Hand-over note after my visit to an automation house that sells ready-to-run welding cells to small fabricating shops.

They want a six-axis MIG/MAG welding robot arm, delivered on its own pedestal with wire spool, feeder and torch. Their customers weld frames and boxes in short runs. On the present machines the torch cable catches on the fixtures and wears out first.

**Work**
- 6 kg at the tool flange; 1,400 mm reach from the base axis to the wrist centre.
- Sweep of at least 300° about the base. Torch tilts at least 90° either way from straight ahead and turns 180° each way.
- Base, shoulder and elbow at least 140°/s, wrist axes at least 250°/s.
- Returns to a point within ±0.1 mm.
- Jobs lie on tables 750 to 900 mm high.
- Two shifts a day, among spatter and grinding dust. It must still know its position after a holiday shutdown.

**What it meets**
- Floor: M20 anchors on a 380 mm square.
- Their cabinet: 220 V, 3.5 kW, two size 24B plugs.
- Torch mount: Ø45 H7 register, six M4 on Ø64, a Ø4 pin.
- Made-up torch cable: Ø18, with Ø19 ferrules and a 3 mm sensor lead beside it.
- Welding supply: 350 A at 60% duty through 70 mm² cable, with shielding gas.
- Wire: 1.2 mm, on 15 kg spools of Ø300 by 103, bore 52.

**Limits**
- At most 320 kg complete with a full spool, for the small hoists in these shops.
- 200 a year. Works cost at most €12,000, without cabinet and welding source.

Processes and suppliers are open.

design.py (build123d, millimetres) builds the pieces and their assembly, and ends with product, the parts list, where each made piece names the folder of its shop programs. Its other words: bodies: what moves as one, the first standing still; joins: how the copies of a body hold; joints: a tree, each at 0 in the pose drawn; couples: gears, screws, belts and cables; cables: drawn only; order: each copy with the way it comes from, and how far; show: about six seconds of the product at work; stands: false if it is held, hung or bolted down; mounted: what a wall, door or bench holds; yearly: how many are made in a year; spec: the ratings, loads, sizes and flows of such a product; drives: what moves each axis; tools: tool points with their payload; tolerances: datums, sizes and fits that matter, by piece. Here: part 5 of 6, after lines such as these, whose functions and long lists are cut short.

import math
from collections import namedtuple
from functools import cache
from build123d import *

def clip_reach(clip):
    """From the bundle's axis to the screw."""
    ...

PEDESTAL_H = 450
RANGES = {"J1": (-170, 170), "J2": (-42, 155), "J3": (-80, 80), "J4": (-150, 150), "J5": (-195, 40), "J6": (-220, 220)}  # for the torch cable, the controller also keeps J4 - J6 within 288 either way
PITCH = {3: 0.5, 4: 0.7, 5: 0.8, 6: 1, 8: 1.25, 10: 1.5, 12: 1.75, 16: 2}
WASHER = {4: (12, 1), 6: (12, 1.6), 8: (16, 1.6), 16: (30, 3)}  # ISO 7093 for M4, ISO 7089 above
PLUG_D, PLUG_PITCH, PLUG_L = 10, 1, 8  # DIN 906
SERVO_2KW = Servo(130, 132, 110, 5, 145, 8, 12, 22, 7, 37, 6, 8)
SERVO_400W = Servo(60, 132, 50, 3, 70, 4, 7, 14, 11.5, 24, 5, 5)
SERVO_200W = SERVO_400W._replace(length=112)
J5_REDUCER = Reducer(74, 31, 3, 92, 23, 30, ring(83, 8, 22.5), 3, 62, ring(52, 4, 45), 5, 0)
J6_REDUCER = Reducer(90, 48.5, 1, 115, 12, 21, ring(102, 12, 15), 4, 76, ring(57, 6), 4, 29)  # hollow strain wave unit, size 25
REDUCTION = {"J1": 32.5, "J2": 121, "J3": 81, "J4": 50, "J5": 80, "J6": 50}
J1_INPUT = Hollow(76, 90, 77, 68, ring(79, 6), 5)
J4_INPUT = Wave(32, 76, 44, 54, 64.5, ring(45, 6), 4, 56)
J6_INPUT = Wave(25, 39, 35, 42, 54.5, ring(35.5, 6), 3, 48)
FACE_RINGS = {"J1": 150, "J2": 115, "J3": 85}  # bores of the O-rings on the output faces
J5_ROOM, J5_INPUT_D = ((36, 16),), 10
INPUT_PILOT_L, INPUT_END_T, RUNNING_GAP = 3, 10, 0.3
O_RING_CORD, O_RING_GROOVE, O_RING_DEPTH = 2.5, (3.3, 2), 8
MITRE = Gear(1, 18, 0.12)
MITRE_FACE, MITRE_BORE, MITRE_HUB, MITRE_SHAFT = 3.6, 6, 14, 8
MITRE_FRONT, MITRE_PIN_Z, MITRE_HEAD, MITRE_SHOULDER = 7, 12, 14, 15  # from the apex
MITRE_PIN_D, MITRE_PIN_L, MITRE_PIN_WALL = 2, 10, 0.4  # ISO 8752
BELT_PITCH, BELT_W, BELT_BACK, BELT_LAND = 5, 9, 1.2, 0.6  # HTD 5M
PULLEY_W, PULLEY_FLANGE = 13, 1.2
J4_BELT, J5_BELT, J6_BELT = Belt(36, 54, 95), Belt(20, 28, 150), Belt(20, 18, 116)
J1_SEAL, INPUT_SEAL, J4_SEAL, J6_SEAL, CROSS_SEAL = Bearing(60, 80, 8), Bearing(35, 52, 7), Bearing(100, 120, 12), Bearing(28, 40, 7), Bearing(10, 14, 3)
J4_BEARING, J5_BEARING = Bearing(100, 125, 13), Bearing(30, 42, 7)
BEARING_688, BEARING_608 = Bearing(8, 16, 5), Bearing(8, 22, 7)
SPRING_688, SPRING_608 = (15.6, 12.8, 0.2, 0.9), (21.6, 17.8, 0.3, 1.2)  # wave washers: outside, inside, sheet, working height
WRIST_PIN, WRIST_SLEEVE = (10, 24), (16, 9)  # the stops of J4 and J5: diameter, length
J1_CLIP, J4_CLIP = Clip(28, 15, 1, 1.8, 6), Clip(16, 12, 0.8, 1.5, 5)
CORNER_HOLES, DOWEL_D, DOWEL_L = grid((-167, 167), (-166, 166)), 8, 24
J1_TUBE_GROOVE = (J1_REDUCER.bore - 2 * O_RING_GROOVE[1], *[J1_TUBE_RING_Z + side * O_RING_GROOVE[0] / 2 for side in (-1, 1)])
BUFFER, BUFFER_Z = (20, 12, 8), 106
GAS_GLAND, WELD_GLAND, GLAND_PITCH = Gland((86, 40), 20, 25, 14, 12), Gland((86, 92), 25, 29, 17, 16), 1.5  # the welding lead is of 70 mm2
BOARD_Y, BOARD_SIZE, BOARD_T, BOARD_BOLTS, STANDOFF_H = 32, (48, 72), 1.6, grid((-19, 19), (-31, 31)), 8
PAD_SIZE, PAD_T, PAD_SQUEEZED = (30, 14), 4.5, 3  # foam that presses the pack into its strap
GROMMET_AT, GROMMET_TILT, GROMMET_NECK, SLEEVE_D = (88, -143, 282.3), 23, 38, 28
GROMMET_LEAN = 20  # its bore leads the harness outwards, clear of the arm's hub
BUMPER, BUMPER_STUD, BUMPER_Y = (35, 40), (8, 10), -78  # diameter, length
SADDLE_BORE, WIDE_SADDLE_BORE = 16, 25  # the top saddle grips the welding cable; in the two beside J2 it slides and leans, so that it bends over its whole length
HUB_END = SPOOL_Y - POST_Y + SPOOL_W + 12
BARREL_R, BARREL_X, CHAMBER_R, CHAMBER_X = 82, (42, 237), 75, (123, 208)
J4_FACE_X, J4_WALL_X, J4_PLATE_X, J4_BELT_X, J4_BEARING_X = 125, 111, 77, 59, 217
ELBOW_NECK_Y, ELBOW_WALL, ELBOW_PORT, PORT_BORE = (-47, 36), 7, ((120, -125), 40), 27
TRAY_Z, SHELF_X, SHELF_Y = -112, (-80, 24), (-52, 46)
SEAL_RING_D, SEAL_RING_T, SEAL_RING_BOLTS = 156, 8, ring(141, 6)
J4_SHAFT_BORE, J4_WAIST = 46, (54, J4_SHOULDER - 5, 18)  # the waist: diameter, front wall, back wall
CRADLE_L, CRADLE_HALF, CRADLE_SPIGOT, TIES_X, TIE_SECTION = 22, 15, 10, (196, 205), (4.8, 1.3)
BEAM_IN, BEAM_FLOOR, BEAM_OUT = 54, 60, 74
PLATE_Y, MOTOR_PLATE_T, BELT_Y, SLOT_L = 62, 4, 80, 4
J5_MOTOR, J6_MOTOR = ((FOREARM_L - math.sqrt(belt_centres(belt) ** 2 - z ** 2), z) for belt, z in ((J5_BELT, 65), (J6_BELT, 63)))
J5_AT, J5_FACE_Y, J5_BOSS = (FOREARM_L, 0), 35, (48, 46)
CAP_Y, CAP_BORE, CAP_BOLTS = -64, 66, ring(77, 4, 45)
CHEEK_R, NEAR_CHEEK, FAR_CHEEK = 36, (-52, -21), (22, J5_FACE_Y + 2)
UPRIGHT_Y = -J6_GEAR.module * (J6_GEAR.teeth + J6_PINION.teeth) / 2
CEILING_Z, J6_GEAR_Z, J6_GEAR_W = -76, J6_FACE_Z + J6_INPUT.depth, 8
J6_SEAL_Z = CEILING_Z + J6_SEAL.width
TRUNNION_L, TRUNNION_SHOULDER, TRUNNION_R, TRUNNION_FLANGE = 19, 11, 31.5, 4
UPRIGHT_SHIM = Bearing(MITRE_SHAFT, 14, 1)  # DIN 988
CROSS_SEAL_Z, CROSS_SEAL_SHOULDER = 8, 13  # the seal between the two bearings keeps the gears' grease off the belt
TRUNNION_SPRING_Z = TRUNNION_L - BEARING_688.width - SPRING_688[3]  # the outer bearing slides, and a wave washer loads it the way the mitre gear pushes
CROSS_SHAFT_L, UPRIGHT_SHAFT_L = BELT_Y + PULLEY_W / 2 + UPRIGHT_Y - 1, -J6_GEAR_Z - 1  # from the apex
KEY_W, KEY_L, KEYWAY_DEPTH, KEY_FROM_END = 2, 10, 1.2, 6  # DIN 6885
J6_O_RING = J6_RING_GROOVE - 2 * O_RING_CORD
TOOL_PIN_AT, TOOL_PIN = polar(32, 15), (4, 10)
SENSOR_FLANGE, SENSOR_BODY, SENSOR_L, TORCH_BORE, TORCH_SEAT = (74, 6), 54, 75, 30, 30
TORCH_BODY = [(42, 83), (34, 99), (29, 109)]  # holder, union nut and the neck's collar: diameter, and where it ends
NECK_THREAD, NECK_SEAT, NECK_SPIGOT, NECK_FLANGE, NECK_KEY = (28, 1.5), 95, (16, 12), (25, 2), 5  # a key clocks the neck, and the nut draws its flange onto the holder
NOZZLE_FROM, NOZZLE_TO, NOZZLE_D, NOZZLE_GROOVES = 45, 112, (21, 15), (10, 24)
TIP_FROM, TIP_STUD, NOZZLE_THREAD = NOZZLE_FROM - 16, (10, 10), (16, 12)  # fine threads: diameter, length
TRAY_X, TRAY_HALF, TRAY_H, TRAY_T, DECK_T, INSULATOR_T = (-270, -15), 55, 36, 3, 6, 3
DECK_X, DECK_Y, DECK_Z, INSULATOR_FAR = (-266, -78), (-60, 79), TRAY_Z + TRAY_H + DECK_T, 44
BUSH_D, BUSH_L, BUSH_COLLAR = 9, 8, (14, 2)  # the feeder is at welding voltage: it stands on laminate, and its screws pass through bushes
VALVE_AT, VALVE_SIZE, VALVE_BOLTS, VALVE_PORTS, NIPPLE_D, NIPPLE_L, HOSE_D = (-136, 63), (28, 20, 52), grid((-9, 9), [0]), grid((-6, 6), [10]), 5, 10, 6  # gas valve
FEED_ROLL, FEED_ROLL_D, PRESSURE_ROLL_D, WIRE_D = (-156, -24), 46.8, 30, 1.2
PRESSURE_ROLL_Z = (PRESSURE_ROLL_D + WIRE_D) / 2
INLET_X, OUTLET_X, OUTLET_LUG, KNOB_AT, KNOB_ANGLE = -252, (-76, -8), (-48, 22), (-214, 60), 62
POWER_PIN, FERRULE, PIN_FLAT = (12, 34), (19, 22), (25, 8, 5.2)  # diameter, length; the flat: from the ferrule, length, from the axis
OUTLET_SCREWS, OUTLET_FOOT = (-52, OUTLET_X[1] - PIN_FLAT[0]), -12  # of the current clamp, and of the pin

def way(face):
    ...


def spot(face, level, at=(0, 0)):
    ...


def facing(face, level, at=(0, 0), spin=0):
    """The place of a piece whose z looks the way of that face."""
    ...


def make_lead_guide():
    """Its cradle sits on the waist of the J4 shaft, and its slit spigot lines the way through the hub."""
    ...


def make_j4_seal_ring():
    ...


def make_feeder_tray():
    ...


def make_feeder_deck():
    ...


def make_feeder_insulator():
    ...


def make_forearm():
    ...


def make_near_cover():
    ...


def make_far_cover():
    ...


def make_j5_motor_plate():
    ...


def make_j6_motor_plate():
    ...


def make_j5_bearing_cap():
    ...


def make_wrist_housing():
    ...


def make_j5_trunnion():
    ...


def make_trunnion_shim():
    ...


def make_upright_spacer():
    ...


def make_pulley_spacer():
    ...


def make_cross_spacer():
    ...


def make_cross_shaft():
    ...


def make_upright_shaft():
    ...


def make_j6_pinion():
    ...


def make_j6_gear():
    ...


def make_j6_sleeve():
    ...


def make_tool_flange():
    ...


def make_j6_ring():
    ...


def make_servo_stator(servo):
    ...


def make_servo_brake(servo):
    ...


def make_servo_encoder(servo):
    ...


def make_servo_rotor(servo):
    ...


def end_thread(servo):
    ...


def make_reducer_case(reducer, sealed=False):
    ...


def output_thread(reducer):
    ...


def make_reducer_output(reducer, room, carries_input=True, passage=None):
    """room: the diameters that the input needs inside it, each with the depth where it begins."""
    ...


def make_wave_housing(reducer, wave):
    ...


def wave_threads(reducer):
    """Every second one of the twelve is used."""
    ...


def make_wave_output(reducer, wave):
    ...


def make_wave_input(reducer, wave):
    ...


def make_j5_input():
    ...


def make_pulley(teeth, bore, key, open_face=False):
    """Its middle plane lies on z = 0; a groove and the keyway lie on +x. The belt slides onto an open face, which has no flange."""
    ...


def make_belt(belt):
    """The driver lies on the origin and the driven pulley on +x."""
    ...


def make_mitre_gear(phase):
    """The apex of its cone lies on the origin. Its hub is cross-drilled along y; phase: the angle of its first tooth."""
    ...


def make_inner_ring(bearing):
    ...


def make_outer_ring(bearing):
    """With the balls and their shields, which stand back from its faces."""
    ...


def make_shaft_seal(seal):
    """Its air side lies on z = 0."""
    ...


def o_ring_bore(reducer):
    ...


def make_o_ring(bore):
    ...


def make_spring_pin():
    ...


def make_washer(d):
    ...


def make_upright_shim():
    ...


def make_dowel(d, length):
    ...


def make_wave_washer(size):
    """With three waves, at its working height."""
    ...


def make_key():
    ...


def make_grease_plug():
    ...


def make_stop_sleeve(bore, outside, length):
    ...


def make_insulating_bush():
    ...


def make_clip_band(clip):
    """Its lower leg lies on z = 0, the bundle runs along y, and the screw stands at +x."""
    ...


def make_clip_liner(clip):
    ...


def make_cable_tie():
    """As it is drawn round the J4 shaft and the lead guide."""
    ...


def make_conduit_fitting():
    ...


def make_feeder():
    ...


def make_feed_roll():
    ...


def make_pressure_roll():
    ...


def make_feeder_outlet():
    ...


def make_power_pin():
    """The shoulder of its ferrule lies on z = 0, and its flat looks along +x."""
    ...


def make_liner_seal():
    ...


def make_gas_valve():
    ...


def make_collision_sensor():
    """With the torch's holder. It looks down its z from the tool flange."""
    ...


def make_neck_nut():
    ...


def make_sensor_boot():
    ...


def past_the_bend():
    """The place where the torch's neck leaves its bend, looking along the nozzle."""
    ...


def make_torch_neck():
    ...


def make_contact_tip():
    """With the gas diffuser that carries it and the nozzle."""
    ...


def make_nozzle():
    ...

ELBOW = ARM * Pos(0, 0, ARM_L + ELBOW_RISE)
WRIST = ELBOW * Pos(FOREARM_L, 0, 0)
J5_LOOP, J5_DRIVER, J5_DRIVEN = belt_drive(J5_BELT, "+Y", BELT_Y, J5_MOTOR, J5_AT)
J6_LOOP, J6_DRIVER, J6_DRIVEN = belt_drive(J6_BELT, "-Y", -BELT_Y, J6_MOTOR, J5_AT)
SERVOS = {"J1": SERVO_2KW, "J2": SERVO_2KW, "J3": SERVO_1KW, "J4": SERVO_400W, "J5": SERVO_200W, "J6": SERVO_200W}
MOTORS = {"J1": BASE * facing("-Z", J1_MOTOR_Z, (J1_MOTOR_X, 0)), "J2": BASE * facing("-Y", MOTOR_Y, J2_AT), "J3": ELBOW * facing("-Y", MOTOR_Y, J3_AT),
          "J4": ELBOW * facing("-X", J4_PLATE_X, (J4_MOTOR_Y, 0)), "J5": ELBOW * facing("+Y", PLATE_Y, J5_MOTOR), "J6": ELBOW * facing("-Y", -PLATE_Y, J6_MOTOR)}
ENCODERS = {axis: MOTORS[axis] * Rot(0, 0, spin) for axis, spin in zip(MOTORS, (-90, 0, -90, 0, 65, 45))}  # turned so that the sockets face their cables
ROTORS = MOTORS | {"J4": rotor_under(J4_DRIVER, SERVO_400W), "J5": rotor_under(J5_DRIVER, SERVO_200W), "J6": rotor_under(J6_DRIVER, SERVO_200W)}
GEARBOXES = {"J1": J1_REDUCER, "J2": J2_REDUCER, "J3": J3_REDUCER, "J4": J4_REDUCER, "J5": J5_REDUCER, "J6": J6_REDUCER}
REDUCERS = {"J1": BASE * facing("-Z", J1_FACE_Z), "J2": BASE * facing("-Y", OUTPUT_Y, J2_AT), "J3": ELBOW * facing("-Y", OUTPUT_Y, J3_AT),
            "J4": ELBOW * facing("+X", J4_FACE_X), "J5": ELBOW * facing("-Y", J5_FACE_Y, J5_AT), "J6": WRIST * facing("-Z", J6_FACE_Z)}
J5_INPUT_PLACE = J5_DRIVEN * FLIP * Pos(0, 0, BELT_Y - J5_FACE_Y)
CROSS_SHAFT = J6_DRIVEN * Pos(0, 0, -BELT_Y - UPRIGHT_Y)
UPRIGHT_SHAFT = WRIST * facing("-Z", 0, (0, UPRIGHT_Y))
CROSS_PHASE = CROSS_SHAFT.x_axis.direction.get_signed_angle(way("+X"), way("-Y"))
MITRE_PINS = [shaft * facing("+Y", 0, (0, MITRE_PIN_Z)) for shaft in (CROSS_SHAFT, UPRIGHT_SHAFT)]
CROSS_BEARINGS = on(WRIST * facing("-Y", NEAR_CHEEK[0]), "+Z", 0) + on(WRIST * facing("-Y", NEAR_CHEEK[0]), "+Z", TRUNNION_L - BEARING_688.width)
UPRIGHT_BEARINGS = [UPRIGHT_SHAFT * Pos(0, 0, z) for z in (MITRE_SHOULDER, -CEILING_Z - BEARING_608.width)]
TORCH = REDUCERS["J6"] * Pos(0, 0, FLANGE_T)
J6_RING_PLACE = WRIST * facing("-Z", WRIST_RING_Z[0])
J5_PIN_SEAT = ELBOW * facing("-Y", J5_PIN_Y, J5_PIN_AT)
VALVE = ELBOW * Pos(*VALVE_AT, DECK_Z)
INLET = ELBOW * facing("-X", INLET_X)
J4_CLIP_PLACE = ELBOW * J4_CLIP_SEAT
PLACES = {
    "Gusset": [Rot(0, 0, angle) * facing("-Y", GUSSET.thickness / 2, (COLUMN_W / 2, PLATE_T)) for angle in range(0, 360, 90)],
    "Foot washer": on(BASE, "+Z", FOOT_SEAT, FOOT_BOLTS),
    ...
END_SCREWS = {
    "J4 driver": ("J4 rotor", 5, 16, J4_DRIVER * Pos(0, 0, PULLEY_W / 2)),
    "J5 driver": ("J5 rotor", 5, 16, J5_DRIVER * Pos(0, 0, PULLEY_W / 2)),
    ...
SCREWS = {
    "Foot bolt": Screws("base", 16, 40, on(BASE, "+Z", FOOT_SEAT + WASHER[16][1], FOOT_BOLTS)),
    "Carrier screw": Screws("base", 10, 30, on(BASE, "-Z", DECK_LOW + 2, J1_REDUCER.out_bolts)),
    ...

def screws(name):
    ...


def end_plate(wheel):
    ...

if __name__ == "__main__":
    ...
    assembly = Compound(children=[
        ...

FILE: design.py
        ELBOW * facing("+X", J4_FACE_X + J4_WAIST[1]) * make_lead_guide(),  # Lead guide-1
        *[place * make_cable_tie() for place in PLACES["Cable tie"]],  # Cable tie
        J4_CLIP_PLACE * make_clip_band(J4_CLIP),  # J4 clip band-1
        J4_CLIP_PLACE * make_clip_liner(J4_CLIP),  # J4 clip liner-1
        ELBOW * facing("+X", J4_BEARING_X) * make_outer_ring(J4_BEARING),  # J4 bearing outer ring-1
        ELBOW * facing("+X", J4_BEARING_X) * make_inner_ring(J4_BEARING),  # J4 bearing inner ring-1
        ELBOW * facing("+X", BARREL_X[1]) * make_j4_seal_ring(),  # J4 seal ring-1
        ELBOW * facing("-X", BARREL_X[1] + SEAL_RING_T) * make_shaft_seal(J4_SEAL),  # J4 seal-1
        ELBOW * facing("+Z", TRAY_Z, spin=90) * make_feeder_tray(),  # Feeder tray-1
        ELBOW * Pos(0, 0, DECK_Z - DECK_T) * make_feeder_deck(),  # Feeder deck-1
        ELBOW * Pos(0, 0, DECK_Z) * make_feeder_insulator(),  # Feeder insulator-1
        *[place * make_insulating_bush() for place in PLACES["Insulating bush"]],  # Insulating bush
        *[place * make_washer(6) for place in PLACES["Feeder washer"]],  # Feeder washer
        VALVE * make_gas_valve(),  # Gas valve-1
        ELBOW * make_feeder(),  # Feeder-1
        ELBOW * facing("+Y", 0, FEED_ROLL) * make_feed_roll(),  # Feed roll-1
        ELBOW * facing("+Y", 0, (FEED_ROLL[0], PRESSURE_ROLL_Z)) * make_pressure_roll(),  # Pressure roll-1
        ELBOW * make_feeder_outlet(),  # Feeder outlet-1
        ELBOW * facing("+X", OUTLET_X[1], spin=-90) * make_power_pin(),  # Feeder power pin-1
        ELBOW * facing("+X", OUTLET_X[0] - 12) * make_liner_seal(),  # Liner seal-1
        INLET * make_conduit_fitting(),  # Inlet fitting-1
        ELBOW * make_forearm(),  # Forearm-1
        *[place * make_washer(8) for place in PLACES["Forearm washer"]],  # Forearm washer
        J5_PIN_SEAT * Pos(0, 0, WRIST_SLEEVE[1] - WRIST_PIN[1]) * make_dowel(*WRIST_PIN),  # J5 stop pin-1
        J5_PIN_SEAT * make_stop_sleeve(WRIST_PIN[0], *WRIST_SLEEVE),  # J5 stop sleeve-1
        ELBOW * Pos(0, -BEAM_OUT, 0) * make_near_cover(),  # Near cover-1
        ELBOW * Pos(0, BEAM_OUT, 0) * make_far_cover(),  # Far cover-1
        ELBOW * facing("-Y", PLATE_Y + MOTOR_PLATE_T, J5_MOTOR) * make_j5_motor_plate(),  # J5 motor plate-1
        J5_DRIVER * make_pulley(J5_BELT.driver, SERVO_200W.shaft, SERVO_200W.key),  # J5 driver-1
        J5_DRIVEN * make_pulley(J5_BELT.driven, J5_INPUT_D, 3, True),  # J5 pulley-1
        J5_LOOP * make_belt(J5_BELT),  # J5 belt-1
        REDUCERS["J5"] * make_reducer_case(J5_REDUCER),  # J5 reducer case-1
        REDUCERS["J5"] * make_reducer_output(J5_REDUCER, J5_ROOM),  # J5 reducer output-1
        J5_INPUT_PLACE * make_j5_input(),  # J5 reducer input-1
        WRIST * facing("-Y", CAP_Y) * make_j5_bearing_cap(),  # J5 bearing cap-1
        WRIST * facing("-Y", NEAR_CHEEK[0] - TRUNNION_SHOULDER) * make_outer_ring(J5_BEARING),  # J5 bearing outer ring-1
        WRIST * facing("-Y", NEAR_CHEEK[0] - TRUNNION_SHOULDER) * make_inner_ring(J5_BEARING),  # J5 bearing inner ring-1
        WRIST * make_wrist_housing(),  # Wrist housing-1
        *[place * make_grease_plug() for place in PLACES["Wrist grease plug"]],  # Wrist grease plug
        WRIST * facing("-Y", NEAR_CHEEK[0]) * make_j5_trunnion(),  # J5 trunnion-1
        WRIST * facing("-Y", NEAR_CHEEK[0]) * make_trunnion_shim(),  # Trunnion shim-1
        WRIST * facing("+Y", NEAR_CHEEK[0] - CROSS_SEAL_Z - CROSS_SEAL.width) * make_shaft_seal(CROSS_SEAL),  # Cross seal-1
        MOTORS["J6"] * make_j6_motor_plate(),  # J6 motor plate-1
        J6_DRIVER * make_pulley(J6_BELT.driver, SERVO_200W.shaft, SERVO_200W.key),  # J6 driver-1
        J6_DRIVEN * make_pulley(J6_BELT.driven, MITRE_SHAFT, KEY_W, True),  # J6 pulley-1
        J6_LOOP * make_belt(J6_BELT),  # J6 belt-1
        CROSS_SHAFT * make_cross_shaft(),  # Cross shaft-1
        CROSS_SHAFT * Pos(0, 0, CROSS_SHAFT_L - KEY_FROM_END) * make_key(),  # Cross key-1
        CROSS_SHAFT * Pos(0, 0, MITRE_SHOULDER + BEARING_688.width) * make_cross_spacer(),  # Cross spacer-1
        CROSS_SHAFT * Pos(0, 0, MITRE_SHOULDER + TRUNNION_L) * make_pulley_spacer(),  # Pulley spacer-1
        *[place * make_outer_ring(BEARING_688) for place in CROSS_BEARINGS],  # Cross bearing outer ring
        *[place * make_inner_ring(BEARING_688) for place in CROSS_BEARINGS],  # Cross bearing inner ring
        CROSS_BEARINGS[0] * Pos(0, 0, TRUNNION_SPRING_Z) * make_wave_washer(SPRING_688),  # Cross wave washer-1
        CROSS_SHAFT * make_mitre_gear(CROSS_PHASE),  # Cross mitre gear-1
        MITRE_PINS[0] * make_spring_pin(),  # Cross pin-1
        UPRIGHT_SHAFT * make_mitre_gear(180 / MITRE.teeth),  # Upright mitre gear-1
        MITRE_PINS[1] * make_spring_pin(),  # Upright pin-1
        UPRIGHT_SHAFT * make_upright_shaft(),  # Upright shaft-1
        UPRIGHT_SHAFT * Pos(0, 0, UPRIGHT_SHAFT_L - KEY_FROM_END) * make_key(),  # Upright key-1
        UPRIGHT_SHAFT * Pos(0, 0, MITRE_SHOULDER + BEARING_608.width) * make_upright_spacer(),  # Upright spacer-1
        UPRIGHT_BEARINGS[1] * Pos(0, 0, -UPRIGHT_SHIM.width) * make_upright_shim(),  # Upright shim-1
        *[place * make_outer_ring(BEARING_608) for place in UPRIGHT_BEARINGS],  # Upright bearing outer ring
        *[place * make_inner_ring(BEARING_608) for place in UPRIGHT_BEARINGS],  # Upright bearing inner ring
        UPRIGHT_BEARINGS[0] * Pos(0, 0, -SPRING_608[3]) * make_wave_washer(SPRING_608),  # Upright wave washer-1
        *[place * make_washer(4) for place in PLACES["Keeper washer"]],  # Keeper washer
        WRIST * Pos(0, UPRIGHT_Y, J6_GEAR_Z) * make_j6_pinion(),  # J6 pinion-1
        WRIST * Pos(0, 0, J6_GEAR_Z) * make_j6_gear(),  # J6 gear-1
        REDUCERS["J6"] * make_j6_sleeve(),  # J6 sleeve-1
        WRIST * facing("-Z", J6_SEAL_Z) * make_shaft_seal(J6_SEAL),  # J6 seal-1
        J6_RING_PLACE * make_j6_ring(),  # J6 ring-1
        J6_RING_PLACE * Pos(0, 0, O_RING_GROOVE[0] / 2) * make_o_ring(J6_O_RING),  # J6 O-ring-1
        REDUCERS["J6"] * make_wave_housing(J6_REDUCER, J6_INPUT),  # J6 reducer case-1
        REDUCERS["J6"] * make_wave_output(J6_REDUCER, J6_INPUT),  # J6 reducer output-1
        REDUCERS["J6"] * make_wave_input(J6_REDUCER, J6_INPUT),  # J6 reducer input-1
        REDUCERS["J6"] * make_tool_flange(),  # Tool flange-1
        TORCH * Pos(*TOOL_PIN_AT, -TOOL_PIN[1] / 2) * make_dowel(*TOOL_PIN),  # Tool pin-1
        TORCH * make_collision_sensor(),  # Collision sensor-1
        TORCH * facing("-Z", TORCH_SEAT) * make_power_pin(),  # Torch power pin-1
        TORCH * make_sensor_boot(),  # Sensor boot-1
        TORCH * make_torch_neck(),  # Torch neck-1
        TORCH * make_neck_nut(),  # Neck nut-1
        TORCH * past_the_bend() * make_contact_tip(),  # Contact tip-1
        TORCH * past_the_bend() * make_nozzle(),  # Nozzle-1
        MOTORS["J1"] * make_servo_stator(SERVOS["J1"]),  # J1 motor stator-1
        MOTORS["J1"] * make_servo_brake(SERVOS["J1"]),  # J1 motor brake-1
        ENCODERS["J1"] * make_servo_encoder(SERVOS["J1"]),  # J1 motor encoder-1
        ROTORS["J1"] * make_servo_rotor(SERVOS["J1"]),  # J1 motor rotor-1
        MOTORS["J2"] * make_servo_stator(SERVOS["J2"]),  # J2 motor stator-1
        MOTORS["J2"] * make_servo_brake(SERVOS["J2"]),  # J2 motor brake-1
        ENCODERS["J2"] * make_servo_encoder(SERVOS["J2"]),  # J2 motor encoder-1
        ROTORS["J2"] * make_servo_rotor(SERVOS["J2"]),  # J2 motor rotor-1
        MOTORS["J3"] * make_servo_stator(SERVOS["J3"]),  # J3 motor stator-1
        MOTORS["J3"] * make_servo_brake(SERVOS["J3"]),  # J3 motor brake-1
        ENCODERS["J3"] * make_servo_encoder(SERVOS["J3"]),  # J3 motor encoder-1
        ROTORS["J3"] * make_servo_rotor(SERVOS["J3"]),  # J3 motor rotor-1
        MOTORS["J4"] * make_servo_stator(SERVOS["J4"]),  # J4 motor stator-1
        MOTORS["J4"] * make_servo_brake(SERVOS["J4"]),  # J4 motor brake-1
        ENCODERS["J4"] * make_servo_encoder(SERVOS["J4"]),  # J4 motor encoder-1
        ROTORS["J4"] * make_servo_rotor(SERVOS["J4"]),  # J4 motor rotor-1
        MOTORS["J5"] * make_servo_stator(SERVOS["J5"]),  # J5 motor stator-1
        MOTORS["J5"] * make_servo_brake(SERVOS["J5"]),  # J5 motor brake-1
        ENCODERS["J5"] * make_servo_encoder(SERVOS["J5"]),  # J5 motor encoder-1
        ROTORS["J5"] * make_servo_rotor(SERVOS["J5"]),  # J5 motor rotor-1
        MOTORS["J6"] * make_servo_stator(SERVOS["J6"]),  # J6 motor stator-1
        MOTORS["J6"] * make_servo_brake(SERVOS["J6"]),  # J6 motor brake-1
        ENCODERS["J6"] * make_servo_encoder(SERVOS["J6"]),  # J6 motor encoder-1
        ROTORS["J6"] * make_servo_rotor(SERVOS["J6"]),  # J6 motor rotor-1
        end_plate("J4 driver"),  # J4 driver end plate-1
        end_plate("J5 driver"),  # J5 driver end plate-1
        end_plate("J5 pulley"),  # J5 pulley end plate-1
        end_plate("J6 driver"),  # J6 driver end plate-1
        end_plate("J6 pulley"),  # J6 pulley end plate-1
        end_plate("J6 pinion"),  # J6 pinion end plate-1
        *screws("Foot bolt"),  # Foot bolt
        *screws("Carrier screw"),  # Carrier screw, thread lock
        *screws("Stop screw"),  # Stop screw, thread lock
        *screws("Connector plate screw"),  # Connector plate screw
        *screws("Panel socket screw"),  # Panel socket screw
        *screws("Lid screw"),  # Lid screw
        *screws("Earth screw"),  # Earth screw
        *screws("Strap screw"),  # Strap screw
        *screws("Board screw"),  # Board screw
        *screws("Base clip screw"),  # Base clip screw, thread lock
        *screws("Hanger screw"),  # Hanger screw, thread lock
        *screws("Hanger clip screw"),  # Hanger clip screw, thread lock
        *screws("Turret clip screw"),  # Turret clip screw, thread lock
        *screws("Clip holder screw"),  # Clip holder screw, thread lock
        *screws("J1 reducer screw"),  # J1 reducer screw
        *screws("Centre gear screw"),  # Centre gear screw, thread lock
        *screws("Dog screw"),  # Dog screw, thread lock
        *screws("J1 pinion screw"),  # J1 pinion screw, thread lock
        *screws("J1 motor screw"),  # J1 motor screw
        *screws("J2 reducer screw"),  # J2 reducer screw
        *screws("J2 motor screw"),  # J2 motor screw
        *screws("J2 draw bolt"),  # J2 draw bolt, thread lock
        *screws("Top cover screw"),  # Top cover screw
        *screws("Top cover bolt"),  # Top cover bolt
        *screws("Side cover screw"),  # Side cover screw
        *screws("Socket plate screw"),  # Socket plate screw, thread lock
        *screws("Welding socket screw"),  # Welding socket screw
        *screws("Side saddle screw"),  # Side saddle screw, thread lock
        *screws("Post screw"),  # Post screw, thread lock
        *screws("Spindle screw"),  # Spindle screw, thread lock
        *screws("J2 output screw"),  # J2 output screw, thread lock
        *screws("J3 output screw"),  # J3 output screw, thread lock
        *screws("Arm saddle screw"),  # Arm saddle screw, thread lock
        *screws("Yoke screw"),  # Yoke screw, thread lock
        *screws("Arm pad screw"),  # Arm pad screw, thread lock
        *screws("Jack hole screw"),  # Jack hole screw, thread lock
        *screws("Arm earth screw"),  # Arm earth screw
        *screws("J3 reducer screw"),  # J3 reducer screw
        *screws("J3 motor screw"),  # J3 motor screw
        *screws("J3 draw bolt"),  # J3 draw bolt, thread lock
        *screws("J4 reducer screw"),  # J4 reducer screw
        *screws("J4 pulley screw"),  # J4 pulley screw, thread lock
        *screws("J4 motor screw"),  # J4 motor screw
        *screws("J4 plate screw"),  # J4 plate screw, thread lock
        *screws("Belt cover screw"),  # Belt cover screw
        *screws("Sleeve screw"),  # Sleeve screw, thread lock
        *screws("Seal ring screw"),  # Seal ring screw
        *screws("J4 clip screw"),  # J4 clip screw, thread lock
        *screws("Elbow cover screw"),  # Elbow cover screw
        *screws("Hood screw"),  # Hood screw
        *screws("Tray screw"),  # Tray screw, thread lock
        *screws("Feeder screw"),  # Feeder screw, thread lock
        *screws("Valve screw"),  # Valve screw, thread lock
        *screws("Feeder pin screw"),  # Feeder pin screw
        *screws("Blanking screw"),  # Blanking screw, thread lock
        *screws("J4 shaft screw"),  # J4 shaft screw
        *screws("Forearm screw"),  # Forearm screw, thread lock
        *screws("J5 reducer screw"),  # J5 reducer screw
        *screws("J5 motor screw"),  # J5 motor screw
        *screws("J5 plate screw"),  # J5 plate screw, thread lock
        *screws("J6 motor screw"),  # J6 motor screw
        *screws("J6 plate screw"),  # J6 plate screw, thread lock
        *screws("Bearing cap screw"),  # Bearing cap screw
        *screws("Near cover screw"),  # Near cover screw
        *screws("Far cover screw"),  # Far cover screw
        *screws("J5 output screw"),  # J5 output screw
        *screws("Trunnion screw"),  # Trunnion screw
        *screws("Keeper screw"),  # Keeper screw, thread lock
        *screws("Grease outlet screw"),  # Grease outlet screw, thread lock
        *screws("J6 reducer screw"),  # J6 reducer screw, thread lock
        *screws("J6 gear screw"),  # J6 gear screw, thread lock
        *screws("Flange screw"),  # Flange screw
        *screws("Torch screw"),  # Torch screw
        *screws("Torch pin screw"),  # Torch pin screw
        *screws("J4 driver screw"),  # J4 driver screw, thread lock
        *screws("J5 driver screw"),  # J5 driver screw, thread lock
        *screws("J5 pulley screw"),  # J5 pulley screw, thread lock
        *screws("J6 driver screw"),  # J6 driver screw, thread lock
        *screws("J6 pulley screw"),  # J6 pulley screw, thread lock
        *screws("J6 pinion screw"),  # J6 pinion screw, thread lock
    ])


# ======== The product

LOCKED = ("Stop screw", "Dog screw", "Centre gear screw", "J1 pinion screw", "J2 draw bolt", "J3 draw bolt", "Socket plate screw", "Side saddle screw", "Arm saddle screw", "Yoke screw", "Post screw",
          "Arm pad screw", "Spindle screw", "Tray screw", "Feeder screw", "Valve screw", "Sleeve screw", "J4 pulley screw", "J4 plate screw", "J5 plate screw", "J6 plate screw", "Blanking screw", "Keeper screw",
          "J6 gear screw", "Forearm screw", "Base clip screw", "Hanger screw", "Hanger clip screw", "Turret clip screw", "Clip holder screw", "J4 clip screw", *[f"{wheel} screw" for wheel in END_SCREWS],
          "Carrier screw", "J2 output screw", "J3 output screw", "Jack hole screw", "J6 reducer screw", "Grease outlet screw")  # on these the compound also seals against grease
WHITE, BLACK = "#d3d6c9 paint", "#17191c paint"
IRON, DUCTILE, A356, ALUMINIUM, STEEL, SHEET, C45, GEAR_STEEL = ("cast iron", "ductile iron", "aluminium A356", "aluminium 6061-T6", "mild steel S235", "steel DC01", "steel C45", "case-hardening steel 16MnCr5")


def numbers(vector):
    return [round(v, 3) + 0.0 for v in vector]


def in_full(name):
    return f"{name}, thread lock" if name in LOCKED else name


def made(name, material, finish, **more):
    return {name: {"folder": name.lower().replace(" ", "_"), "material": material, "finish": finish, **more}}


def bought(name, sold_as, material, finish, grams, **more):
    return {name: {"bought": sold_as, "material": material, "finish": finish, "grams": grams, **more}}


def standard(name, sold_as, **more):
    return {name: {"bought": sold_as, **more}}


def thread(d, start, end, at=(0, 0), male=False, pitch=None, axis="Z", place=Location()):
    start, end = (numbers((place * Pos(spot(axis, level, at))).position) for level in (start, end))
    return {"male": male, "d": d, "pitch": pitch or PITCH[d], "from": start, "to": end}


def motor(axis, watts, torque, brake, grams):
    """Stator, brake and encoder of a servo motor; and its rotor."""
    servo = SERVOS[axis]
    sold_as = f"AC servo motor {servo.frame} frame, 220 V {watts} W, {torque} N m at 3000 rpm, {6000 if servo.frame <= 80 else 5000} at most, with 24 V brake {brake} N m and 23-bit absolute encoder"
    return (bought(f"{axis} motor stator", sold_as, "aluminium", BLACK, round(0.55 * grams)) | bought(f"{axis} motor brake", sold_as, "steel", BLACK, round(0.18 * grams))
            | bought(f"{axis} motor encoder", sold_as, "PA6-GF30", "black plastic", round(0.05 * grams)),
            bought(f"{axis} motor rotor", sold_as, "steel", "bright steel", round(0.22 * grams), threads=[thread(servo.end_screw, servo.reach, servo.reach - end_thread(servo))]))


def reducer(axis, sold_as, grams, input_grams, input_threads=()):
    """Case, output and input of a reducer."""
    unit, sold_as = GEARBOXES[axis], f"{sold_as}, ratio {REDUCTION[axis]}"
    return (bought(f"{axis} reducer case", sold_as, "steel", "blackened steel", round(0.45 * (grams - input_grams))),
            bought(f"{axis} reducer output", sold_as, "steel", "ground steel", round(0.55 * (grams - input_grams)), threads=[thread(unit.out_bolt, 0, -output_thread(unit), p) for p in unit.out_bolts]),
            bought(f"{axis} reducer input", sold_as, "steel", "ground steel", input_grams, threads=list(input_threads)))


def wave_reducer(axis, wave, grams):
    """Housing, output and input of a hollow strain wave unit."""
    unit = GEARBOXES[axis]
    sold_as = f"hollow strain wave reducer size {wave.size} with crossed roller bearing and output register, {wave.torque} N m, bore {unit.bore}, ratio {REDUCTION[axis]}"
    return (bought(f"{axis} reducer case", sold_as, "alloy steel", "blackened steel", grams[0]),
            bought(f"{axis} reducer output", sold_as, "bearing steel", "ground steel", grams[1], threads=[thread(unit.out_bolt, 0, -1.5 * unit.out_bolt, p) for p in wave_threads(unit)]),
            bought(f"{axis} reducer input", sold_as, "alloy steel", "ground steel", grams[2], threads=[thread(wave.bolt, -wave.depth, 1.5 * wave.bolt - wave.depth, p) for p in wave.bolts]))


def hollow_threads(hollow):
    return [thread(hollow.bolt, -hollow.depth, INPUT_END_T - 0.5 - hollow.depth, p) for p in hollow.bolts]


def seal(name, size, grams):
    return bought(name, "rotary shaft seal {} x {} x {}, type A, nbr".format(*size), "rubber", "black rubber", grams)


def o_ring(name, bore=None):
    return standard(f"{name} O-ring", f"ORING {bore or o_ring_bore(GEARBOXES[name]):g}x{O_RING_CORD}")


def hardened_pin(name, d, length):
    return bought(name, f"hardened dowel pin {d} m6 x {length}, steel, ISO 8734", "hardened steel, 60 HRC", "ground steel", round(d * d * length / 162, 1))


def slim_bearing(name, size, kilonewtons, grams):
    sold_as = "thin section bearing {} x {} x {}, radial, {} kN".format(*size, kilonewtons)
    return [bought(f"{name} {race} ring", sold_as, "bearing steel", "ground steel", grams / 2) for race in ("outer", "inner")]


def pulley(name, teeth, bore, flanges="flanged"):
    return bought(name, f"timing pulley HTD 5M, {teeth} teeth, {BELT_W} mm belt, {flanges}, bore {bore} with keyway", "aluminium", "aluminium", round(teeth ** 2 / 15))


def stop_sleeve(name, bore, outside, length):
    return bought(name, f"polyurethane buffer sleeve {outside} x {bore} x {length}, 90 Shore A", "TPU", "black rubber", round((outside ** 2 - bore ** 2) * length / 1050, 1))


def wave_washer(name, bearing, size, newtons, grams):
    return bought(name, "wave spring washer for bearing {}, {} x {} x {}, {} N".format(bearing, *size[:3], newtons), "spring steel", "bright steel", grams, flexible=True)


def earth_lug(name):
    return bought(name, "tubular cable lug M6 for 4 mm2, tinned copper", "copper, tinned", "tin", 2.1)


def gland(name, size, sold_as, *made_of):
    return bought(name, sold_as, *made_of, threads=[thread(size.thread, 0, -8, male=True, pitch=GLAND_PITCH)])


def belt(name, drive):
    return bought(name, f"timing belt round-tooth 5 mm, {BELT_W} wide, endless, {drive.teeth * BELT_PITCH} long, {drive.teeth} teeth", "rubber", "black rubber", round(drive.teeth / 5.5), flexible=True)


def washer(name, d):
    return bought(name, "large or penny washer ISO7093 M{}, {} x {}, zinc steel".format(d, *WASHER[d]), "steel", "zinc steel", round(WASHER[d][0] ** 2 * WASHER[d][1] / 180, 1))


def grease_plug(name):
    return bought(name, "taper screw plug DIN906 M10x1, steel, hexagon socket 5", "steel", "zinc steel", 3.9, threads=[thread(PLUG_D, 0, -PLUG_L, male=True, pitch=PLUG_PITCH)])


def saddle(name, bore, grams):
    return bought(name, f"two-hole pipe saddle {bore}, zinc steel", "steel", "zinc steel", grams)


def p_clip(name, clip, *grams):
    sold_as = f"rubber-lined steel loop clip {clip.bundle} x {clip.band} with long legs, M{clip.screw} at {clip_reach(clip):g} from the bundle's axis"
    return bought(f"{name} clip band", sold_as, "steel", "zinc steel", grams[0]) | bought(f"{name} clip liner", sold_as, "rubber", "black rubber", grams[1])


def fitting(name):
    return bought(name, "wire conduit quick coupling M12 with brass ferrule and insulating liner", "brass", "blackened steel", 120, threads=[thread(12, 0, -12, male=True)])


def power_pin(end):
    return bought(f"{end} power pin", f"power pin {POWER_PIN[0]} with gas seal, on the {end.lower()} end of a made-up robot torch cable 350 A", "brass", "black plastic", 55)


def gearing(shaft):
    return (bought(f"{shaft} mitre gear", "mitre gear module 1, 18 teeth, bore 6 with a cross hole, steel with hardened teeth", "steel", "ground steel", 8)
            | bought(f"{shaft} pin", f"slotted spring pin ISO 8752 {MITRE_PIN_D} x {MITRE_PIN_L}, heavy duty, 2.82 kN", "spring steel", "oiled spring steel", 0.15, flexible=True)
            | bought(f"{shaft} key", "round-ended key 2 x 2 x 10 to DIN 6885", C45, "bright steel", 0.3))


STATOR, ROTOR = ({axis: motor(axis, *rating)[part] for axis, rating in (("J1", (2000, 6.4, 8, 8300)), ("J2", (2000, 6.4, 8, 8300)), ("J3", (1000, 3.2, 3.8, 3600)), ("J4", (400, 1.27, 1.5, 1700)),
                                                                       ("J5", (200, 0.64, 1.5, 1300)), ("J6", (200, 0.64, 1.5, 1300)))} for part in range(2))
J5_INPUT_END = J5_FACE_Y - BELT_Y - PULLEY_W / 2 + 0.5

CASE, OUTPUT, INPUT = (dict(zip(GEARBOXES, parts)) for parts in zip(
    reducer("J1", "hollow cycloidal reducer RV-50C with angular main bearings", 14600, 600, hollow_threads(J1_INPUT)),
    reducer("J2", "cycloidal reducer RV-40E with angular main bearings and input gear", 9300, 200),
    reducer("J3", "cycloidal reducer RV-20E with angular main bearings and input gear", 4700, 220),
    wave_reducer("J4", J4_INPUT, (3060, 900, 400)),
    reducer("J5", "strain wave reducer size 17 with input shaft and crossed roller bearing", 800, 130, [thread(4, J5_INPUT_END, J5_INPUT_END + 11)]),
    wave_reducer("J6", J6_INPUT, (1428, 420, 200))))
J4_RINGS, J5_RINGS = slim_bearing("J4 bearing", J4_BEARING, 18.3, 300), slim_bearing("J5 bearing", J5_BEARING, 2.9, 25)
FEEDER, SPOOL_HUB, NECK = "MIG wire feed unit with worm gear motor 24 V 50 W, 1.2 wire, 20 m/min", "wire spool hub 50 with friction brake", "robot MIG torch neck 350 A, 31 degrees, with union nut, diffuser, tip and nozzle"
UNION = "torch cable union M16 x 1.5 with current clamp, liner seal and two gas nipples"

BODIES = {
    "base": [
        made("Floor plate", STEEL, BLACK), made("Column", STEEL, BLACK), made("Gusset", STEEL, BLACK), made("Top plate", STEEL, BLACK), standard("Dowel", f"ISO2338 {DOWEL_D}x{DOWEL_L}"),
        bought("Diamond pin", f"diamond dowel pin {DOWEL_D} x {DOWEL_L}, p6 shank, hardened and ground", "hardened steel, 60 HRC", "ground steel", 7.5), grease_plug("Base grease plug"), o_ring("J1 face", FACE_RINGS["J1"]),
        standard("Foot washer", "ISO7089 M16"), made("Base", IRON, BLACK), made("J1 cable tube", C45, "bright steel"), made("J1 stop", C45, "blackened steel"),
        bought("Stop buffer", "polyurethane buffer pad {} x {} x {}, 95 Shore A".format(*BUFFER), "TPU", "black rubber", 2.3),
        made("Connector plate", STEEL, BLACK), made("Battery lid", SHEET, BLACK), made("Battery strap", "stainless steel 304", "stainless steel"),
        made("Battery board", "FR4", "green"), OUTPUT["J1"], o_ring("Tube", J1_TUBE_GROOVE[0]), earth_lug("Earth lug"), p_clip("Base", J1_CLIP, 15.9, 3.8),
        made("Harness hanger", STEEL, "zinc steel"), p_clip("Hanger", J1_CLIP, 15.9, 3.8),
        bought("Battery pad", "self-adhesive EPDM foam pad {} x {} x {}".format(*PAD_SIZE, PAD_T), "foam", "black rubber", 0.3),
        bought("Panel socket", "heavy-duty connector 24B, bulkhead housing with two levers, code pins and modular insert, 6 x 40 A 690 V and 48 x 10 A 250 V", "aluminium", "#8e9190 paint", 420),
        bought("Plug hood", "heavy-duty connector 24B, side-entry hood with M32 gland, code pins and modular insert, 6 x 40 A 690 V and 48 x 10 A 250 V", "aluminium", "#8e9190 paint", 480),
        gland("Cable gland", GAS_GLAND, "cable gland M20 x 1.5 for 10 to 14 mm cable", "PA6", "black plastic", 12),
        gland("Welding gland", WELD_GLAND, "brass cable gland M25 x 1.5, cable 10 to 17 mm, IP68", "brass", "nickel", 44),
        bought("Encoder battery", "lithium primary battery pack 3.6 V 4.8 Ah in shrink sleeve, with lead and plug", "steel", "#5b3f9c plastic", 42),
        bought("Standoff", f"male-female hexagon standoff M3 x {STANDOFF_H} + 3, 5.5 across flats, brass", "brass", "brass", 1.6, threads=[thread(3, 0, -3, male=True), thread(3, STANDOFF_H, 2)])],
    "turret": [
        made("Turret", DUCTILE, WHITE), made("J1 dog", C45, "blackened steel"), made("Top cover", SHEET, WHITE), made("Window shroud", "PA12", "black plastic"), made("Side cover", SHEET, BLACK), made("Socket plate", SHEET, BLACK),
        made("Spool post", STEEL, BLACK), made("Spool plate", STEEL, BLACK), made("Guide arm", STEEL, BLACK), CASE["J1"], CASE["J2"], STATOR["J1"], STATOR["J2"], o_ring("J1"), o_ring("J2"),
        o_ring("Motor", SERVO_2KW.pilot - 2 * O_RING_CORD), standard("Saddle nut", "CLINCH M6"), made("Clip holder", STEEL, "zinc steel"), p_clip("Turret", J1_CLIP, 15.9, 3.8),
        seal("J1 seal", J1_SEAL, 35), seal("J2 seal", INPUT_SEAL, 17.9), grease_plug("Turret grease plug"), saddle("Side saddle", WIDE_SADDLE_BORE, 17), fitting("Guide fitting"), standard("Guide nut", "ISO4035 M12"),
        bought("Welding socket", "insulated panel socket and plug for welding current 350 A and gas", "brass", "black plastic", 180),
        bought("Grommet", f"angled rubber grommet, {GROMMET_LEAN} degrees, for a {GROMMET_NECK} mm hole and a {SLEEVE_D} mm sleeve, 8 mm panel", "rubber", "black rubber", 22),
        bought("Spindle", SPOOL_HUB, "steel", "zinc steel", 600, threads=[thread(10, 0, 22)])],
    "spool": [
        bought("Spool hub", SPOOL_HUB, "PA6", "black plastic", 200, threads=[thread(50, HUB_END + 1, HUB_END - 14, male=True, pitch=3)]),
        bought("Spool nut", "spool hub nut M50 x 3", "PA6", "black plastic", 20, threads=[thread(50, 0, 10, pitch=3)]),
        bought("Spool", "welding wire ER70S-6, 1.2, 15 kg on a D300 spool", "PS", "clear", 650), bought("Wire coil", "welding wire ER70S-6, 1.2, 15 kg on a D300 spool", "steel", "copper", 15000)],
    "J1 input": [INPUT["J1"], made("J1 centre gear", GEAR_STEEL, "ground steel")],
    "J1 rotor": [ROTOR["J1"], made("J1 pinion", GEAR_STEEL, "ground steel"), made("J1 end plate", STEEL, "blackened steel")],
    "J2 rotor": [ROTOR["J2"], INPUT["J2"]],
    "lower arm": [made("Lower arm", DUCTILE, WHITE), made("Harness yoke", STEEL, "zinc steel"), OUTPUT["J2"], OUTPUT["J3"], saddle("Arm saddle", WIDE_SADDLE_BORE, 17), saddle("Top saddle", SADDLE_BORE, 14),
                  bought("Bumper", "polyurethane buffer {} x {}, 95 Shore A, on a steel plate with stud M{} x {}".format(*BUMPER, *BUMPER_STUD), "TPU", "black rubber", 65,
                         threads=[thread(BUMPER_STUD[0], 0, -BUMPER_STUD[1], male=True)]),
                  grease_plug("Arm grease plug"), earth_lug("Arm earth lug"), *[o_ring(f"{axis} face", FACE_RINGS[axis]) for axis in ("J2", "J3")]],
    "J3 rotor": [ROTOR["J3"], INPUT["J3"]],
    "elbow": [
        made("Elbow housing", A356, WHITE), made("Elbow cover", SHEET, BLACK), made("Cable hood", "PA12", "black plastic"), made("J4 motor plate", STEEL, "zinc steel"),
        made("Belt cover", "aluminium 5052-H32", WHITE), made("J4 sleeve", "acetal (POM)", "black plastic"), made("J4 seal ring", ALUMINIUM, BLACK), made("Feeder tray", SHEET, BLACK),
        made("Feeder deck", STEEL, BLACK), made("Feeder insulator", "bakelite", "#6b5632 plastic"), CASE["J3"], CASE["J4"], STATOR["J3"], STATOR["J4"], o_ring("J3"), seal("J3 seal", INPUT_SEAL, 17.9), seal("J4 seal", J4_SEAL, 70), J4_RINGS[0],
        grease_plug("Elbow grease plug"), belt("J4 belt", J4_BELT), fitting("Inlet fitting"), standard("Feeder washer", "ISO7089 M6"), p_clip("J4", J4_CLIP, 6.8, 1.7), made("Zero plate", SHEET, "blackened steel"),
        bought("Insulating bush", f"insulating shoulder bush M6, {BUSH_D} x {BUSH_L}, glass-filled nylon", "PA6-GF30", "black plastic", 0.7),
        bought("Port grommet", f"rubber grommet for a {ELBOW_PORT[1]} mm hole, {ELBOW_PORT[1]} x {PORT_BORE}, {ELBOW_WALL} mm panel", "rubber", "black rubber", 12),
        bought("Gas valve", "solenoid valve 2/2 for shielding gas, closed at rest, 24 V 7 W, with hose nipples", "brass", "black plastic", 160, threads=[thread(4, 0, 8, p) for p in VALVE_BOLTS]),
        bought("Feeder", FEEDER, "aluminium", "#26282c plastic", 2000, threads=[thread(12, INLET_X, INLET_X + 14, axis="X"), thread(16, OUTLET_X[0], OUTLET_X[0] - 14, pitch=1.5, axis="X")]),
        bought("Pressure roll", FEEDER, "steel", "bright steel", 55),
        bought("Feeder outlet", UNION, "brass", "brass", 290,
               threads=[thread(16, OUTLET_X[0], OUTLET_X[0] - 12, male=True, pitch=1.5, axis="X"), thread(4, OUTLET_FOOT, -POWER_PIN[0] / 2, (OUTLET_SCREWS[1], 0))]),
        bought("Liner seal", UNION, "PTFE", "white plastic", 0.8), power_pin("Feeder")],
    "feed roll": [bought("Feed roll", FEEDER, "steel", "bright steel", 180)],
    "J4 rotor": [ROTOR["J4"], pulley("J4 driver", J4_BELT.driver, SERVO_400W.shaft)],
    "J4 input": [INPUT["J4"], made("J4 pulley", ALUMINIUM, "aluminium")],
    "forearm": [
        made("Forearm", A356, WHITE), made("J4 shaft", C45, "bright steel"), standard("Forearm washer", "ISO7089 M8"), made("Near cover", A356, BLACK), made("Far cover", A356, BLACK), made("J5 motor plate", STEEL, "zinc steel"),
        made("J6 motor plate", STEEL, "zinc steel"), made("J5 bearing cap", ALUMINIUM, "aluminium"), OUTPUT["J4"], CASE["J5"], STATOR["J5"], STATOR["J6"], J4_RINGS[1], J5_RINGS[0],
        made("Lead guide", "PA12", "black plastic"), bought("Cable tie", f"cable tie {TIE_SECTION[0]} x 300, nylon, 220 N", "pa66", "black plastic", 2.1, flexible=True),
        belt("J5 belt", J5_BELT), belt("J6 belt", J6_BELT), *[hardened_pin(f"{axis} stop pin", *WRIST_PIN) | stop_sleeve(f"{axis} stop sleeve", WRIST_PIN[0], *WRIST_SLEEVE) for axis in ("J4", "J5")]],
    "J5 rotor": [ROTOR["J5"], pulley("J5 driver", J5_BELT.driver, SERVO_200W.shaft)],
    "J5 input": [INPUT["J5"], pulley("J5 pulley", J5_BELT.driven, J5_INPUT_D, "one flange")],
    "J6 rotor": [ROTOR["J6"], pulley("J6 driver", J6_BELT.driver, SERVO_200W.shaft)],
    "wrist": [made("Wrist housing", A356, WHITE), made("J5 trunnion", C45, "bright steel"), made("Trunnion shim", "stainless steel 304", "stainless steel"), OUTPUT["J5"], CASE["J6"], J5_RINGS[1],
              standard("Cross bearing outer ring", "BEARING 688"), standard("Upright bearing outer ring", "BEARING 608"), washer("Keeper washer", 4), grease_plug("Wrist grease plug"),
              made("J6 ring", ALUMINIUM, BLACK), seal("J6 seal", J6_SEAL, 9.9), o_ring("J6", J6_O_RING), wave_washer("Cross wave washer", 625, SPRING_688, 20, 0.098),
              wave_washer("Upright wave washer", 608, SPRING_608, 30, 0.277),
              bought("Cross seal", "single-lip rotary shaft seal {} x {} x {}, type G, nbr".format(*CROSS_SEAL), "rubber", "black rubber", 0.5)],
    "cross shaft": [made("Cross shaft", C45, "bright steel"), made("Cross spacer", C45, "bright steel"), made("Pulley spacer", C45, "bright steel"), gearing("Cross"),
                    standard("Cross bearing inner ring", "BEARING 688"), pulley("J6 pulley", J6_BELT.driven, MITRE_SHAFT, "one flange")],
    "upright shaft": [made("Upright shaft", C45, "bright steel"), made("Upright spacer", C45, "bright steel"), made("J6 pinion", GEAR_STEEL, "ground steel"), gearing("Upright"),
                      standard("Upright bearing inner ring", "BEARING 608"), bought("Upright shim", "shim ring {} x {} x {}, steel, DIN 988".format(*UPRIGHT_SHIM), "steel", "bright steel", 0.8)],
    "J6 input": [INPUT["J6"], made("J6 gear", GEAR_STEEL, "ground steel")],
    "flange": [
        made("Tool flange", C45, "blackened steel"), made("J6 sleeve", ALUMINIUM, "black anodised aluminium"), standard("Tool pin", "ISO2338 {}x{}".format(*TOOL_PIN)), OUTPUT["J6"],
        bought("Collision sensor", "robot torch mount with insulated holder and collision sensor, 24 V contact", "aluminium", BLACK, 750,
               threads=[thread(NECK_THREAD[0], NECK_SEAT, TORCH_BODY[0][1], male=True, pitch=NECK_THREAD[1]), thread(6, SENSOR_BODY / 2, POWER_PIN[0] / 2, (0, TORCH_SEAT + PIN_FLAT[0]), axis="X")]),
        bought("Sensor boot", "rubber boot for a torch mount", "rubber", "black rubber", 55), power_pin("Torch"),
        bought("Torch neck", NECK, "copper", "black plastic", 300, threads=[thread(TIP_STUD[0], TIP_FROM, TIP_FROM - TIP_STUD[1] - 1, pitch=1, place=past_the_bend())]),
        bought("Neck nut", NECK, "brass", "blackened steel", 40, threads=[thread(NECK_THREAD[0], TORCH_BODY[0][1] + 0.5, NECK_SEAT + 1, pitch=NECK_THREAD[1])]),
        bought("Contact tip", NECK, "brass", "brass", 70, threads=[thread(TIP_STUD[0], TIP_FROM, TIP_FROM - TIP_STUD[1], male=True, pitch=1),
                                                                   thread(NOZZLE_THREAD[0], NOZZLE_FROM, NOZZLE_FROM + NOZZLE_THREAD[1], male=True, pitch=1)]),
        bought("Nozzle", NECK, "copper", "chrome", 70, threads=[thread(NOZZLE_THREAD[0], NOZZLE_FROM, NOZZLE_FROM + NOZZLE_THREAD[1] + 2, pitch=1)])],
}
PAINTED_OVER = ("J2 output screw", "J3 output screw")
for wheel, (body, d, _, _) in END_SCREWS.items():
    BODIES[body].append(made(f"{wheel} end plate", STEEL, "blackened steel", folder=f"end_plate_m{d}"))
for name, screw in SCREWS.items():
    BODIES[screw.body].append(standard(in_full(name), f"{screw.standard} M{screw.d}x{screw.length}", **({"finish": WHITE} if name in PAINTED_OVER else {})))


def copies(*names):
    """All the copies of these pieces; a name with a number is one copy."""
    places = PLACES | {in_full(name): screw.places for name, screw in SCREWS.items()}
    return [copy for name in map(in_full, names) for copy in ([name] if name[-1].isdigit() else [f"{name}-{k + 1}" for k in range(len(places.get(name, [name])))])]


def z_of(place):
    return place.z_axis.direction


def hinge(name, on_body, moves, place, axis=None, **more):
    return {"name": name, "type": "hinge", "on": on_body, "moves": moves, "at": numbers(place.position), "axis": numbers(way(axis) if axis else z_of(place)), **more}


def axis_joint(name, on_body, moves, axis):
    return hinge(name, on_body, moves, REDUCERS[name], axis, range=list(RANGES[name]))


def reduced(axis, follows, sign):
    return {"follows": follows, "drive": axis, "ratio": sign * REDUCTION[axis], "between": copies(f"{axis} reducer input", f"{axis} reducer output"), "unit": True}


def geared(follows, drive, ratio, *wheels):
    return {"follows": follows, "drive": drive, "ratio": round(ratio, 5), "between": copies(*wheels)}


def belted(axis, drive):
    return {"follows": f"{axis} rotor", "drive": drive, "between": copies(f"{axis} driver", f"{axis} pulley"), "belt": f"{axis} belt-1"}


def drive(axis, rated, peak, speed, **more):
    return {"joint": axis, "by": copies(f"{axis} motor stator", f"{axis} motor rotor"), "rated": rated, "peak": peak, "speed": speed, "brake": True, **more}


def joined(how, piece, *others):
    return [[other, copies(piece)[0], how] for other in copies(*others)]


def put(face, travel, *names, **more):
    """A step of the assembly: the pieces come from the side that this face looks to."""
    return {"put": [copy for name in names for copy in ([name] if name[0] == "@" else copies(name))], "from": numbers(way(face) if isinstance(face, str) else face), "travel": travel, **more}


def group(name, first, *steps):
    return {"group": name, "steps": [{"put": copies(*first)}, *steps]}


def parts_of(axis, unit, *parts):
    return [f"{axis} {unit} {part}" for part in parts or {"motor": ("stator", "brake", "encoder", "rotor"), "reducer": ("case", "output", "input")}[unit]]


def rings(name, k=1):
    return f"{name} outer ring-{k}", f"{name} inner ring-{k}"


def clip_parts(name, k=1):
    return f"{name} clip band-{k}", f"{name} clip liner-{k}"


def wheel_on(face, wheel):
    return [put(face, 60, wheel), put(face, 60, f"{wheel} end plate"), put(face, 60, f"{wheel} screw")]


def belt_motor(axis, face, back):
    """A wrist motor with its plate and pulley is built aside, goes in through its window, and its belt is laid on."""
    return [group(f"{axis} motor", parts_of(axis, "motor"), put(face, 50, f"{axis} motor plate"), put(back, 160, f"{axis} motor screw"), *wheel_on(face, f"{axis} driver")),
            put(face, 220, f"@{axis} motor"), put(face, 80, f"{axis} plate screw"), {"put": [f"{axis} belt-1"], "in_place": "wound"}]  # the endless belt goes round the driver, then sideways onto the other pulley


def geared_joint(axis):
    """J2 and J3: the reducer goes into its ring from the near side, the motor with the input gear from the far side."""
    return [put("+Y", 200, f"{axis} seal"), group(f"{axis} reducer", parts_of(axis, "reducer", "case", "output"), put("+Y", 40, f"{axis} O-ring")), put("-Y", 200, f"@{axis} reducer"),
            put("-Y", 160, f"{axis} reducer screw"), group(f"{axis} motor", parts_of(axis, "motor"), put("-Y", 60, f"{axis} reducer input"), put("-Y", 60, f"{axis} draw bolt")),
            put("+Y", 260, f"@{axis} motor"), put("+Y", 220, f"{axis} motor screw")]


YOKE_WAY, EARTH_LUG_WAY = [[0, 1, 0], [10, 0, 45], [0, -70, 0]], [[0, -2, 0], [0, 0, -20], [0, -70, 0]]  # from their seats to the recess, and out
ORDER = [
    {"put": copies("Floor plate")}, put("+Z", 30, "Column"), put("+Z", 420, "Gusset"), put("+Z", 30, "Top plate"), put("+Z", 30, "Dowel", "Diamond pin"),
    group("turret", ["Turret"], put("-Z", 90, "J1 seal"),
          group("J1 reducer", parts_of("J1", "reducer"), put("+Z", 50, "J1 O-ring"), put("+Z", 30, "J1 centre gear"), put("+Z", 40, "Centre gear screw")),
          put("-Z", 80, "@J1 reducer"), put("-Z", 80, "J1 reducer screw"), put("-Z", 110, "J1 dog"), put("-Z", 110, "Dog screw"), put("+Z", 150, "Turret grease plug"),
          group("clip holder", ["Clip holder"], put("-X", 40, *clip_parts("Turret")), put("-X", 50, "Turret clip screw, thread lock-1")), put("-Y", 300, "@clip holder"), put("+Y", 100, "Clip holder screw"),
          put("-Y", 300, *clip_parts("Turret", 2)), put("-Y", 300, "Turret clip screw, thread lock-2")),
    group("base", ["Base"], group("cable tube", ["J1 cable tube"], put("+Z", 130, "Tube O-ring")), put("+Z", 120, "@cable tube"), put("+Z", 150, "Earth lug"), put("+Z", 150, "Earth screw"),
          put("+Z", 120, "J1 face O-ring"), put("+Y", 30, "Base grease plug"),
          put("+X", 40, "J1 stop"), put("+X", 50, "Stop screw"), put("-Y", 20, "Stop buffer-1"), put("+Y", 20, "Stop buffer-2"),
          group("battery lid", ["Battery lid"], put("-Z", 30, "Battery pad", "Standoff"), put("-Z", 30, "Encoder battery"), put("-Z", 30, "Battery strap", "Battery board"),
                put("-Z", 30, "Strap screw", "Board screw")),
          put("+Z", 30, "@battery lid"), put("+Z", 20, "Lid screw"), put("+Z", 160, "@turret"), put("-Z", 90, "Carrier screw"),
          # on the assembly stand the J1 leads are drawn through the tube and clipped, under the deck and on the hanger; then their loop is lowered into the column
          *[put("-Z", 50, *clip_parts("Base", k)) for k in (1, 2)], put("-Z", 60, "Base clip screw"), put("-Z", 50, "Harness hanger"), put("-Z", 60, "Hanger screw"),
          *[put("-X", 50, *clip_parts("Hanger", k)) for k in (1, 2)], put("-X", 60, "Hanger clip screw")),
    put("+Z", PEDESTAL_H, "@base"), put("+Z", 130, "Foot washer"), put("+Z", 130, "Foot bolt"),
    group("J1 motor", parts_of("J1", "motor"), put("-Z", 60, "J1 pinion"), put("-Z", 60, "J1 end plate"), put("-Z", 60, "J1 pinion screw")),
    put("+Z", 200, "Motor O-ring"), put("+Z", 200, "@J1 motor"), put("+Z", 170, "J1 motor screw"),
    *geared_joint("J2"),
    group("lower arm", ["Lower arm"], *[put(z_of(seat), 20, bumper, path=[numbers(z_of(seat) * 12), [0, 60, 0]]) for bumper, seat in zip(copies("Bumper"), PLACES["Bumper"])],
          put("-Y", 60, "Harness yoke", path=YOKE_WAY), put("-Y", 40, "Yoke screw", "Arm pad screw"),
          put("-Y", 70, "Jack hole screw", "Arm grease plug"), put("-Y", 70, "Arm earth lug", path=EARTH_LUG_WAY), put("-Y", 70, "Arm earth screw"), put("+Y", 30, "J2 face O-ring", "J3 face O-ring")),
    # the yoke, clips and ties stay loose, and the covers off, until the harness is drawn in
    put("-Y", 130, "@lower arm"), put("-Y", 110, "J2 output screw"),
    group("elbow", ["Elbow housing"], put("+Y", 200, "Elbow grease plug", "Port grommet"), *geared_joint("J3"),
          group("J4 reducer", parts_of("J4", "reducer"), put("-X", 30, "J4 pulley"), put("-X", 40, "J4 pulley screw")), put("-X", 120, "@J4 reducer"), put("-X", 110, "J4 reducer screw"),
          *belt_motor("J4", "-X", "+X"), group("J4 shaft", ["J4 shaft"], put("-Z", 30, "J4 stop pin"), put("-Z", 20, "J4 stop sleeve")), put("+X", 140, "@J4 shaft"), put("+X", 160, "J4 shaft screw"), put("+X", 50, *rings("J4 bearing")),
          put("-X", 20, "Lead guide", path=[[-20, 0, 0], [0, 0, 7], [0, -130, 0]]), {"put": copies("Cable tie"), "in_place": "tied"},
          put(z_of(J4_CLIP_PLACE), 70, *clip_parts("J4")), put(z_of(J4_CLIP_PLACE), 90, "J4 clip screw"), put("-Y", 60, "Zero plate"),
          group("seal ring", ["J4 seal ring"], put("+X", 30, "J4 seal")), put("+X", 40, "@seal ring"), put("+X", 40, "Seal ring screw"),
          put("-X", 30, "Belt cover"), put("-X", 40, "Belt cover screw"), put("-X", 130, "J4 sleeve"), put("-X", 40, "Sleeve screw")),
    put("+Y", 80, "@elbow"), put("-Y", 110, "J3 output screw"),
    group("forearm", ["Forearm"], put("+Y", 30, *copies("Blanking screw")[:4]), put("-Y", 30, *copies("Blanking screw")[4:])), put("+X", 30, "@forearm"), put("+X", 500, "Forearm washer"),
    put("+X", 500, "Forearm screw"), put("+Y", 60, "J5 stop pin"), put("-Y", 20, "J5 stop sleeve"),
    group("wrist", ["Wrist housing"], *[put(face, 20, plug) for face, plug in zip(("+Y", "+X", "+Z"), copies("Wrist grease plug"))], put("+X", 20, "Grease outlet screw"), put("-Z", 60, "J6 seal"),
          group("upright shaft", ["Upright shaft"], put("+Z", 20, "Upright mitre gear"), put(z_of(MITRE_PINS[1]), 20, "Upright pin"), put("-Z", 90, "Upright wave washer"),
                put("-Z", 90, *rings("Upright bearing")), put("-Z", 90, "Upright spacer"), put("-Z", 40, "Upright shim"), put("-Z", 40, *rings("Upright bearing", 2)), put("+X", 15, "Upright key")),
          put("-Z", 130, "@upright shaft"), put("-Z", 60, "Keeper washer"), put("-Z", 60, "Keeper screw"), *wheel_on("-Z", "J6 pinion"),
          group("J6 reducer", parts_of("J6", "reducer"), put("+Z", 30, "J6 gear"), put("+Z", 40, "J6 gear screw"), put("+Z", 70, "J6 ring"), put("+Z", 60, "J6 O-ring")),
          put("-Z", 90, "@J6 reducer"), put("-Z", 60, "J6 reducer screw")),
    put("-Z", 160, "@wrist"), put("+Y", 70, *parts_of("J5", "reducer")), put("+Y", 50, "J5 reducer screw"), put("-Y", 140, "J5 output screw"),
    group("cross shaft", ["Cross shaft"], put("+Y", 20, "Cross mitre gear"), put(z_of(MITRE_PINS[0]), 20, "Cross pin"),
          group("trunnion", ["J5 trunnion"], put("+Y", 20, *rings("Cross bearing")), put("-Y", 30, "Cross seal"), put("+Y", 20, "Trunnion shim")), put("-Y", 50, "@trunnion"), put("-Y", 50, "Cross spacer"),
          put("-Y", 40, "Cross wave washer"), put("-Y", 40, *rings("Cross bearing", 2)), put("-Y", 30, "Pulley spacer"), put(CROSS_SHAFT.x_axis.direction, 15, "Cross key")),
    put("-Y", 60, "@cross shaft"), put("-Y", 60, "Trunnion screw"), put("-Y", 50, *rings("J5 bearing")), put("-Y", 50, "J5 bearing cap"), put("-Y", 50, "Bearing cap screw"),
    *wheel_on("+Y", "J5 pulley"), *belt_motor("J5", "+Y", "-Y"), *wheel_on("-Y", "J6 pulley"), *belt_motor("J6", "-Y", "+Y"),
    put("+Y", 40, "Far cover"), put("+Y", 50, "Far cover screw"), put("-Y", 40, "Near cover"), put("-Y", 50, "Near cover screw"),
    group("tool flange", ["Tool flange"], put("-Z", 30, "Tool pin")), put("-Z", 30, "@tool flange"), put("-Z", 40, "Flange screw"), put("-Z", 110, "J6 sleeve"),
    # the torch cable is plugged into the sensor, and its other pin is fed through wrist, fork and J4 to the feeder
    group("torch mount", ["Collision sensor"], put("+Z", 80, "Torch power pin"), put("+X", 40, "Torch pin screw")), put("-Z", 30, "@torch mount"), put("-Z", 140, "Torch screw"), put("-Z", 130, "Sensor boot"),
    put("-Z", 30, "Torch neck", "Neck nut", "Contact tip", "Nozzle"),
    put("-Y", 30, "Elbow cover"), put("-Y", 40, "Elbow cover screw"), put("-Y", 30, "Cable hood"), put("-Y", 60, "Hood screw"),
    group("tray", ["Feeder tray"], put("+Z", 20, "Feeder deck"), put("+Z", 20, "Gas valve"), put("-Z", 50, "Valve screw")), put("+Z", 230, "@tray"), put("+Z", 80, "Tray screw"),
    put("+Z", 20, "Feeder insulator"), put("+Z", 40, "Feeder", "Feed roll", "Pressure roll"), put("+Z", 180, "Insulating bush"), put("+Z", 180, "Feeder washer"), put("+Z", 180, "Feeder screw"),
